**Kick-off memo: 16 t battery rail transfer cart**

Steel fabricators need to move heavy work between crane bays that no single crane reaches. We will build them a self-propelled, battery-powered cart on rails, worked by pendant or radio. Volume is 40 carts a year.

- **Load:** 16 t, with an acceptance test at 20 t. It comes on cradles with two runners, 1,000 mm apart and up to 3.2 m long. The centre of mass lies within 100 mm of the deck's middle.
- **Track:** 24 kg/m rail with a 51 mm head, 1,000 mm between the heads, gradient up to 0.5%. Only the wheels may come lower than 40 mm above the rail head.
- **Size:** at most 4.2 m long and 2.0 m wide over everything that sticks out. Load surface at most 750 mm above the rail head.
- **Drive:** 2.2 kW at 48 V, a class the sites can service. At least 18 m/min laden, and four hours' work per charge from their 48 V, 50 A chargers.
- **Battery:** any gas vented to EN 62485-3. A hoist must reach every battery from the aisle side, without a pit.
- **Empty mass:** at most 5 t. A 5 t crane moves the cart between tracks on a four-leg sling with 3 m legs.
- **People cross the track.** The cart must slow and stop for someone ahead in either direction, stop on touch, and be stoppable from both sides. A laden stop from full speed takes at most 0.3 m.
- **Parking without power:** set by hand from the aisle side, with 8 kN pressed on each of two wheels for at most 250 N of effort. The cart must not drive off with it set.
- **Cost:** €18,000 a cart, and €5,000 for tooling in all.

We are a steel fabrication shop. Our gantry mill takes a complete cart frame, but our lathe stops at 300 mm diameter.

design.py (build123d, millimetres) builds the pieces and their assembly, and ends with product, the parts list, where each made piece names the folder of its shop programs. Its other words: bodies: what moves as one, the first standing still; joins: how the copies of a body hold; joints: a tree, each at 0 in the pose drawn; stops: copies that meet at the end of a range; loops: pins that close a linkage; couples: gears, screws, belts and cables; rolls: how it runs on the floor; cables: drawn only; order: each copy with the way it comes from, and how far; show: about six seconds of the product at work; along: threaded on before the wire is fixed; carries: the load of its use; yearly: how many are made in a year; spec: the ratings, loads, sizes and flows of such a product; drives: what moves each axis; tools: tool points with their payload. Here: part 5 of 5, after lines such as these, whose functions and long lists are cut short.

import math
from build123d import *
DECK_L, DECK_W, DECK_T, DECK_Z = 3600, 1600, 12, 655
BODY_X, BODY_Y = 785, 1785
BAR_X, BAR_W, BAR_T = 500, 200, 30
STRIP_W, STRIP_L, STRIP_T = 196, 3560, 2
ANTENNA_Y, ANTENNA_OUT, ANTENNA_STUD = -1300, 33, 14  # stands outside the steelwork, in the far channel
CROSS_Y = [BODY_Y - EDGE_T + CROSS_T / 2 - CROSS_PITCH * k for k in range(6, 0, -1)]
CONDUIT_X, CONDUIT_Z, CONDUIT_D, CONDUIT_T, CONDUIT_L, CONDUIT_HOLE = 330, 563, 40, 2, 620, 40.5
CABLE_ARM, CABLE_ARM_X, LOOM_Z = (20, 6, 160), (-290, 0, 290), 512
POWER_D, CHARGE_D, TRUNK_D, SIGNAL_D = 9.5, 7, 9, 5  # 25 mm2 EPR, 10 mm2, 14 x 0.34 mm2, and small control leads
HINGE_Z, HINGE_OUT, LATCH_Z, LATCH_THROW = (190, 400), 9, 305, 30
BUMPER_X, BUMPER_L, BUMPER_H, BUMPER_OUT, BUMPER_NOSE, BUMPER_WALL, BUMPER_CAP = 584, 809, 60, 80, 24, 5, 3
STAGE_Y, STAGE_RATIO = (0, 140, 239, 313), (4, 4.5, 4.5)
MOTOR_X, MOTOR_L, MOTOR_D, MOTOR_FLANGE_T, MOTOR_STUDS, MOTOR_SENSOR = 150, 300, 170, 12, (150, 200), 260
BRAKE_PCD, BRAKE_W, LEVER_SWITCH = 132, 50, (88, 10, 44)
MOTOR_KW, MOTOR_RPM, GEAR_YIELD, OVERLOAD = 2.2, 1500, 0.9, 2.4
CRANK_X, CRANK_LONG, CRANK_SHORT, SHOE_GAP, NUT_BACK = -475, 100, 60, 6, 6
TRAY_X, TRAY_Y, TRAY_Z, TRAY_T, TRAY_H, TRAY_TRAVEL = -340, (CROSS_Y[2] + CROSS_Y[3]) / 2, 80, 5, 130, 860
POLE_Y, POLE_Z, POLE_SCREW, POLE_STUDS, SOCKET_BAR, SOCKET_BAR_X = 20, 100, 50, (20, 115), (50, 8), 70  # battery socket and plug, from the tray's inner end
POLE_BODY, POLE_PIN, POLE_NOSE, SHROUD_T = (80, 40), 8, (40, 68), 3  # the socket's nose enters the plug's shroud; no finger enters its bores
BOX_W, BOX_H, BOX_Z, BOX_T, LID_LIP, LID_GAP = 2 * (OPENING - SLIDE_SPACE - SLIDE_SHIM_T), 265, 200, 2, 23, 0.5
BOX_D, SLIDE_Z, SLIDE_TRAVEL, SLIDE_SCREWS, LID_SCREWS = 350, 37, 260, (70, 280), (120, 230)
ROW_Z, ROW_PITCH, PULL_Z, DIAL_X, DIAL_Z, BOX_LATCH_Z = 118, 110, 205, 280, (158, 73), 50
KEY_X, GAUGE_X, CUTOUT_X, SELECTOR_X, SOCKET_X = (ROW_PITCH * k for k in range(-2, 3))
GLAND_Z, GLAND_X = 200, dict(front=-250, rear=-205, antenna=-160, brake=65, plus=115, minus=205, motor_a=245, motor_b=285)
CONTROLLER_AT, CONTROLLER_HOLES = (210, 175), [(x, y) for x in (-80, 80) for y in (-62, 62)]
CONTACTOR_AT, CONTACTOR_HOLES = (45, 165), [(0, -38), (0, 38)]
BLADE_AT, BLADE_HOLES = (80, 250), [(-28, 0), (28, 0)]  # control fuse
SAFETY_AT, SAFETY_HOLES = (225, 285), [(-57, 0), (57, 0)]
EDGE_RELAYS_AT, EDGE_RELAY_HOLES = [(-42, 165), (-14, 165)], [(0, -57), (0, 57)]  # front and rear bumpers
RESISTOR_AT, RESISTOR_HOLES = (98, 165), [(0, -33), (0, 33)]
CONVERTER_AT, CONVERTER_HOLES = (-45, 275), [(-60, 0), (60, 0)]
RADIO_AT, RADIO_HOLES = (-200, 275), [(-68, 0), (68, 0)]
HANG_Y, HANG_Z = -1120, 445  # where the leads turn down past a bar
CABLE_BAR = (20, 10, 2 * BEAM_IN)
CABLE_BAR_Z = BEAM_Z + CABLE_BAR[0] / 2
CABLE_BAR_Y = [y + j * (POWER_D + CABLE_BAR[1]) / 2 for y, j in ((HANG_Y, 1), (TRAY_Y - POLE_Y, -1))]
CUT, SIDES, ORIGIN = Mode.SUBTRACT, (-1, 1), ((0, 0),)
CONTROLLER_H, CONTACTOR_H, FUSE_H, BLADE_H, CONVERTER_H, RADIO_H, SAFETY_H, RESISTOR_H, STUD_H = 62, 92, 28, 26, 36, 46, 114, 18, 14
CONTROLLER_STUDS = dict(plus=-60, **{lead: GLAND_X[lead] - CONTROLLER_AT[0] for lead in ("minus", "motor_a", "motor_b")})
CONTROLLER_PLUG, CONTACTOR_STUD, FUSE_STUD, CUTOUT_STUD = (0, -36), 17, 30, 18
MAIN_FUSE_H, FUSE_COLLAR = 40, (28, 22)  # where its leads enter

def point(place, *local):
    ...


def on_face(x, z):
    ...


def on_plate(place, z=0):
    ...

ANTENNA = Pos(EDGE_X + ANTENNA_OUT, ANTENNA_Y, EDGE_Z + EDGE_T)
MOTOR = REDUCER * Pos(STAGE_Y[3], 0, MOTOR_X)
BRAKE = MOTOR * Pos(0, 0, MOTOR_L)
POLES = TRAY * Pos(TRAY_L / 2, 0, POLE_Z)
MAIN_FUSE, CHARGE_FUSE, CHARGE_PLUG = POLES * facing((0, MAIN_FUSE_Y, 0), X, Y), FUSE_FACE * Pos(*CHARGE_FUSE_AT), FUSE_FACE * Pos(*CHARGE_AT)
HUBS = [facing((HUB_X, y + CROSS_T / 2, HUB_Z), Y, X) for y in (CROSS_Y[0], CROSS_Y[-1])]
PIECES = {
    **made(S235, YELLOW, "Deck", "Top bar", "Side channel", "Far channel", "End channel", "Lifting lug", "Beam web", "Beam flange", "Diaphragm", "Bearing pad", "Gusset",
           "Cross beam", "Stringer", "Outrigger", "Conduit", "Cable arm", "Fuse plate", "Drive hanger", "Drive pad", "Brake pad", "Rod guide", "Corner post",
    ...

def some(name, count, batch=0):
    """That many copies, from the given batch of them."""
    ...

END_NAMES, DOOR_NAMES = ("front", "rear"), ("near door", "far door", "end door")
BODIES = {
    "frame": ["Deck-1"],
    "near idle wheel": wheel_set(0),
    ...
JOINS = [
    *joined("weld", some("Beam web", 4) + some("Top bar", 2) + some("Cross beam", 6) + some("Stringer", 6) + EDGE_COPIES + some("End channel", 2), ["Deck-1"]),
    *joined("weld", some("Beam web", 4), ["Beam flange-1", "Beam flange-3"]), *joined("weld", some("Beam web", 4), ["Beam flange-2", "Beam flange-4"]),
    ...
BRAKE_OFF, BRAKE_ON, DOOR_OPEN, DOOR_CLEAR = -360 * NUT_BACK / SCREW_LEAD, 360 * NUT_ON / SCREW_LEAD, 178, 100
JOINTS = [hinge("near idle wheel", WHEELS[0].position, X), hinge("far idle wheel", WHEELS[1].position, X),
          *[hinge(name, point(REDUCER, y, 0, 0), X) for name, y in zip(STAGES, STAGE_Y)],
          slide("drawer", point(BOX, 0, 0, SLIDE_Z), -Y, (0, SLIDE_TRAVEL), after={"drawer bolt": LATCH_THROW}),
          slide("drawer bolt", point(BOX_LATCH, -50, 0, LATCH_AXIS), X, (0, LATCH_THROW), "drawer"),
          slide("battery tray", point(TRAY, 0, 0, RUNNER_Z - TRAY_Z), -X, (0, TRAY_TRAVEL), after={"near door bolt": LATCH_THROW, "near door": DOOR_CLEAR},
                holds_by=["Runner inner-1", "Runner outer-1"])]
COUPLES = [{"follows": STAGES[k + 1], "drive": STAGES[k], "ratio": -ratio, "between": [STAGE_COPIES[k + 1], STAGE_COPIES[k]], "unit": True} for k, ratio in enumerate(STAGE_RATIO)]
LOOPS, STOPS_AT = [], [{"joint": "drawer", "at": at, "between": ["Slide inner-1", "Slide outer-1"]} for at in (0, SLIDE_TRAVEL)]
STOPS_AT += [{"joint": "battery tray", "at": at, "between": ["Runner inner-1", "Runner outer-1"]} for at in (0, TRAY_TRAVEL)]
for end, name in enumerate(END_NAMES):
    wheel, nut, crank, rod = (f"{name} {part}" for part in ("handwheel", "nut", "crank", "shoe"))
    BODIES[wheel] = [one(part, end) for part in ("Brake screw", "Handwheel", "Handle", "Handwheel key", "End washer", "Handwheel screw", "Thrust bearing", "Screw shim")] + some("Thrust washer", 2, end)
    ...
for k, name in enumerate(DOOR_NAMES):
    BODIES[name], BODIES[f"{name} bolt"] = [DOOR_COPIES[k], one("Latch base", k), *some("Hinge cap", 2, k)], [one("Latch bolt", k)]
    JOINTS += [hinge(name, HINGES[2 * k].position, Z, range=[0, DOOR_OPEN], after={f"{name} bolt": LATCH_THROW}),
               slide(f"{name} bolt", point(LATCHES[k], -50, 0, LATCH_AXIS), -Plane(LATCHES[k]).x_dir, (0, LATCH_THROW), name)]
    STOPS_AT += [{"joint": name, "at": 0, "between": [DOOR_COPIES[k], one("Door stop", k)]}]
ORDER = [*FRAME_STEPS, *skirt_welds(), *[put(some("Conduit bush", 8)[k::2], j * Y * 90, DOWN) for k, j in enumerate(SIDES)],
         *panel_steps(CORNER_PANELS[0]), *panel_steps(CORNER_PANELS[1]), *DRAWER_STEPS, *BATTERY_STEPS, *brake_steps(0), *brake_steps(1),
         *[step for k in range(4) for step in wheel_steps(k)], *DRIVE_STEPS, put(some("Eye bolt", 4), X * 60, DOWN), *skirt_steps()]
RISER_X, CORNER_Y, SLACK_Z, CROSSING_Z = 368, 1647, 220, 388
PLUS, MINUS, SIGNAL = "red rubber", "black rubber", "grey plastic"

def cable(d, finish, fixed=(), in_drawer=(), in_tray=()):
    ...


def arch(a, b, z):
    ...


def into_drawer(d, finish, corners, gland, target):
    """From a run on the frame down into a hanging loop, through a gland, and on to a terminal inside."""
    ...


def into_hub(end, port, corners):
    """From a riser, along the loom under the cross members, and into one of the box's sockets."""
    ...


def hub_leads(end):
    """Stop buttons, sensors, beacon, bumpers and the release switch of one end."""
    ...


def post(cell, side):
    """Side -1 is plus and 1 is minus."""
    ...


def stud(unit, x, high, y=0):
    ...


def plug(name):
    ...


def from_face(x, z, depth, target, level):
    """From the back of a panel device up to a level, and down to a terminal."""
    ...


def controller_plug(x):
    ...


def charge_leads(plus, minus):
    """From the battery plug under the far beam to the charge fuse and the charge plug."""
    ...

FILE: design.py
def harness():
    tray_poles, (plus, minus) = ([point(POLES, x, k * POLE_Y, POLE_BODY[1] / 2 + STUD_H) for k in SIDES] for x in POLE_STUDS)
    fuse = [point(MAIN_FUSE, k * FUSE_STUD, *FUSE_COLLAR) for k in SIDES]
    mouth, top, over = CROSS_Y[1] - 60, BOX_Z + GLAND_Z, post(0, 1)[2] + 32
    at = {lead: stud(CONTROLLER_AT, x, CONTROLLER_H, 20) for lead, x in CONTROLLER_STUDS.items()}
    contactor = [stud(CONTACTOR_AT, k * CONTACTOR_STUD, CONTACTOR_H) for k in SIDES]
    cutout = [point(on_face(CUTOUT_X, ROW_Z), k * CUTOUT_STUD, 35 + STUD_H, -45) for k in SIDES]
    lane = {lead: (CONDUIT_X + u, CONDUIT_Z + v) for lead, (u, v) in dict(plus=(-6, -6), minus=(6, -6), motor_a=(-6, 6), motor_b=(6, 6), brake=(0, 13.5)).items()}
    along = lambda lead, y: (lane[lead][0], y, lane[lead][1])
    cables, pilot = charge_leads(plus, minus)
    cables += [cable(POWER_D, MINUS, in_tray=arch(post(k, -1), post(k + 1, 1), over)) for k in range(7)]
    cables += [cable(POWER_D, PLUS, in_tray=arch(post(7, -1), fuse[0], over)), cable(POWER_D, PLUS, in_tray=arch(fuse[1], tray_poles[0], tray_poles[0][2] + 40)),
               cable(POWER_D, MINUS, in_tray=arch(post(0, 1), tray_poles[1], over))]
    cables += [into_drawer(POWER_D, PLUS, [plus, (*plus[:2], 430), along("plus", plus[1]), along("plus", mouth)], "plus", cutout[1]),
               into_drawer(POWER_D, MINUS, [minus, (*minus[:2], 430), along("minus", minus[1]), along("minus", mouth)], "minus", at["minus"])]
    for lead, z in zip(("motor_a", "motor_b"), MOTOR_STUDS):
        x, y, z = point(MOTOR, 0, MOTOR_D / 2 + 25, z)
        cables += [into_drawer(POWER_D, "orange rubber", [(x, y, z), (x, y, lane[lead][1]), (x, y - 80, lane[lead][1]), along(lead, y - 240), along(lead, mouth)], lead, at[lead])]
    x, y, z = point(BRAKE, 0, 88, 35)
    cables += [cable(SIGNAL_D, SIGNAL, arch(switch, (x + k * 5, y, z), z + 35))
               for k, switch in zip(SIDES, (point(MOTOR, 0, MOTOR_D / 2 + 12, MOTOR_SENSOR), point(BRAKE, *LEVER_SWITCH)))]
    cables += [into_drawer(SIGNAL_D, SIGNAL, [(x, y, z), (x, y, 360), (RISER_X + 15, y, 360), (RISER_X + 15, y, lane["brake"][1]), (RISER_X + 15, y - 80, lane["brake"][1]),
                                              along("brake", y - 240), along("brake", mouth)], "brake", plug("brake"))]
    cables += [into_hub(0, 9, pilot), *hub_leads(0), *hub_leads(1)]
    (x, y, z), rear = (point(hub, 0, 26, 13) for hub in HUBS)
    cables += [into_drawer(TRUNK_D, SIGNAL, [(x, y, z), (x, y, LOOM_Z - 15)], "front", plug("front")),
               into_drawer(TRUNK_D, SIGNAL, [rear, (*rear[:2], LOOM_Z - 15), (rear[0], rear[1] + 160, LOOM_Z - 15), (5 - CONDUIT_X, rear[1] + 160, LOOM_Z - 15),
                                             (5 - CONDUIT_X, rear[1] + 160, CONDUIT_Z), (5 - CONDUIT_X, mouth, CONDUIT_Z)], "rear", plug("rear"))]
    cables += [cable(POWER_D, PLUS, in_drawer=arch(a, b, z)) for a, b, z in ((cutout[0], contactor[0], top + 5), (contactor[1], at["plus"], top - 45))]
    converter, coil = [point(on_plate(CONVERTER_AT), k * 42, 0, CONVERTER_H) for k in SIDES], point(on_plate(CONTACTOR_AT), -35, 0, 62)
    blade = [point(on_plate(BLADE_AT), k * 15, 0, BLADE_H) for k in SIDES]
    cables += [cable(SIGNAL_D, colour, in_drawer=arch(a, b, z)) for a, b, z, colour in (
        (contactor[0], blade[1], top - 60, PLUS), (blade[0], converter[1], top - 125, PLUS),
        (at["minus"], (converter[1][0], converter[1][1] + 15, converter[1][2]), top - 25, MINUS),
        (converter[0], plug("supply"), top - 120, SIGNAL), (point(on_plate(RADIO_AT), 40, -20, RADIO_H), plug("radio"), top - 110, SIGNAL),
        (coil, plug("contactor"), top - 64, SIGNAL), (controller_plug(-35), plug("controller"), top - 52, SIGNAL),
        *[(point(on_plate(place), 0, -j * 30, SAFETY_H), plug(f"{name}_edge"), top - 50, SIGNAL) for name, j, place in zip(END_NAMES, SIDES, EDGE_RELAYS_AT)],
        (blade[0], controller_plug(-12), top - 85, PLUS), (point(on_plate(SAFETY_AT), -35, 0, SAFETY_H), plug("safety"), top - 32, SIGNAL),
        *[(contactor[k > 0], point(on_plate(RESISTOR_AT), 0, k * 18, RESISTOR_H), top - 58 - 6 * k, PLUS) for k in SIDES])]
    (x, y, z), lane = point(ANTENNA, 0, 0, -ANTENNA_STUD), GLAND_X["antenna"]
    on_bar = (CABLE_BAR_Y[0], CABLE_BAR_Z + (CABLE_BAR[0] + SIGNAL_D) / 2)
    cables += [into_drawer(SIGNAL_D, MINUS, [(x, y, z), (x, y, top - 15), (x - 60, y + 50, top - 15), (RISER_X, y + 50, top - 15), (RISER_X, y + 50, on_bar[1]),
                                             (RISER_X, *on_bar), (lane + 120, *on_bar), (lane + 60, HANG_Y, HANG_Z)], "antenna",
                           point(on_plate(RADIO_AT), lane - RADIO_AT[0], 5, RADIO_H))]
    return cables + [from_face(*device) for device in (
        (KEY_X, ROW_Z, 45, plug("key"), top - 40), (SELECTOR_X, ROW_Z, 50, plug("selector"), top - 15), (SOCKET_X, ROW_Z, 20, plug("pendant"), top + 15),
        (GAUGE_X - 8, ROW_Z, 45, blade[0], top + 35), (GAUGE_X + 8, ROW_Z, 45, at["minus"], top + 28),
        (DIAL_X, DIAL_Z[0], 20, controller_plug(12), top), (DIAL_X + 8, DIAL_Z[1], 20, controller_plug(35), top - 70))]


RATIO = math.prod(STAGE_RATIO)
AXLE_TORQUE = round(9550 * MOTOR_KW / MOTOR_RPM * RATIO * GEAR_YIELD)
PAYLOAD_KG = 16000

product = {
    "name": "Battery rail transfer cart, 16 t",
    "yearly": 40,
    "pieces": PIECES,
    "bodies": BODIES,
    "joins": JOINS,
    "joints": JOINTS,
    "couples": COUPLES,
    "loops": LOOPS,
    "stops": STOPS_AT,
    "drives": [{"joint": "drive axle", "by": ["Motor stator-1", "Motor rotor-1"], "rated": AXLE_TORQUE, "peak": round(AXLE_TORQUE * OVERLOAD), "speed": round(6 * MOTOR_RPM / RATIO), "brake": True}],
    "tools": [{"on": "Deck-1", "at": [0, 0, DECK_Z], "payload_kg": PAYLOAD_KG}],
    "rolls": {"along": [0, -1, 0], "driven_by": "drive axle",
              "wheels": [["near idle wheel", "Wheel-1"], ["far idle wheel", "Wheel-2"], ["drive axle", "Wheel-3", "Wheel-4"]]},
    "carries": [{"on": some("Top bar", 2), "newtons": round(9.81 * PAYLOAD_KG)}],
    # The cart is lifted empty, by four slings within 30 degrees of upright: the deck plugs come out, and the eye bolts go from their rack into the lifting blocks.
    # 48 V: eight batteries, 100 A main fuse and finger-safe socket, all on the tray; then plug, disconnect switch, contactor, controller, motor, and back,
    # all in 25 mm2. No pole is tied to the frame.
    # The controller is set to 130 A for 10 s and 60 A for good. The resistor across the contactor charges it before that closes.
    # Charging, 50 A at most: from the plug in 25 mm2 to the charge fuse, and on in 10 mm2 to the charge plug. The charger, pendant and radio handset are not part of the cart.
    # 48 V, 5 A: disconnect switch, control fuse, and from it the controller's logic, the gauge and the converter.
    # 24 V, 5 A: converter, relay board with its 4 A fuse, key switch; the loads add up to 3.2 A.
    # Stop circuit, two channels into the safety relay: the four stop buttons, the pendant's stop, the radio's stop relays, which the selector bridges
    # when it is set to pendant, and both edge relays. One output feeds the contactor's coil, the other the controller's enable and the brake.
    # Every stop latches; the key resets it only while the contactor has dropped, and the controller starts only from neutral.
    # The two ribbon switches of an end form one loop, which ends in 8.2 kOhm in the distribution box; its edge relay drops on a press, a short or a break.
    # A reset with a front bumper still pressed pulls in the force-guided relay K3 (rear: K4). That bridges this edge relay, breaks the command toward
    # this end, and holds until the bumper is free, so the cart can only be backed off.
    # Commands pass both release switches, the charge pilot, the motor's thermal switch, the switch on the brake's hand release, the selector, and radio
    # or pendant, to K1 and K2, which lock each other out.
    # The three sensors of an end watch two boxes, 2 m wide, from 40 mm above the rail head upward. Toed in, their fields cross within 0.1 m of the
    # bumpers' noses, and dip to the boxes' floor within 0.3 m. Anything within 0.5 m opens the controller's limit input, and the brake
    # stops the laden cart, in 0.15 m from full speed. Anything within 2 m drops K5 and K6, and the cart creeps at 5 m/min.
    # K6 allows full speed only after 5 s or more of travel with that box clear, and every start begins so. These 0.4 m of creep are longer than the way from
    # the fields' edge to the bumper, so what has left the fields is met at creep, from which the cart stops in 13 mm, inside the bumper's 44 mm of foam.
    # The controller lifts the brake and runs both beacons, and lets the brake fall at the end of its ramp; a zener diode makes it close in 50 ms.
    # The potentiometers for speed and starting ramp (2 s at most) hang on the controller's plug; the stopping ramp is fixed at 1.2 s.
    # There is no encoder and no fan.
    "cables": harness(),
    "order": ORDER,
    "show": [{"light": True, "seconds": 0.2}, {"move": {"drive axle": 360}, "seconds": 1.6},
             {"move": {"front handwheel": BRAKE_ON, "rear handwheel": BRAKE_ON, "near door bolt": LATCH_THROW, "drawer bolt": LATCH_THROW}, "seconds": 0.8},
             {"move": {"near door": DOOR_CLEAR, "drawer": SLIDE_TRAVEL}, "seconds": 0.5}, {"move": {"battery tray": TRAY_TRAVEL}, "seconds": 0.7},
             {"move": {"battery tray": 0}, "seconds": 0.5}, {"move": {"near door": 0, "drawer": 0}, "seconds": 0.4},
             {"move": {"front handwheel": 0, "rear handwheel": 0, "near door bolt": 0, "drawer bolt": 0}, "seconds": 0.6},
             {"move": {"drive axle": 0}, "seconds": 1.2}],
    "spec": {"size": [2 * (BODY_Y + BUMPER_OUT), None, DECK_Z + BAR_T + STRIP_T], "volts": 48, "watts": 1000 * MOTOR_KW, "run_hours": 4,
             "work": [{"drive": f"{name} handwheel", "by": "hand", "out": f"{name} shoe", "travel": SHOE_GAP, "newtons": 8000} for name in END_NAMES],
             "grams": 4_500_000},
}
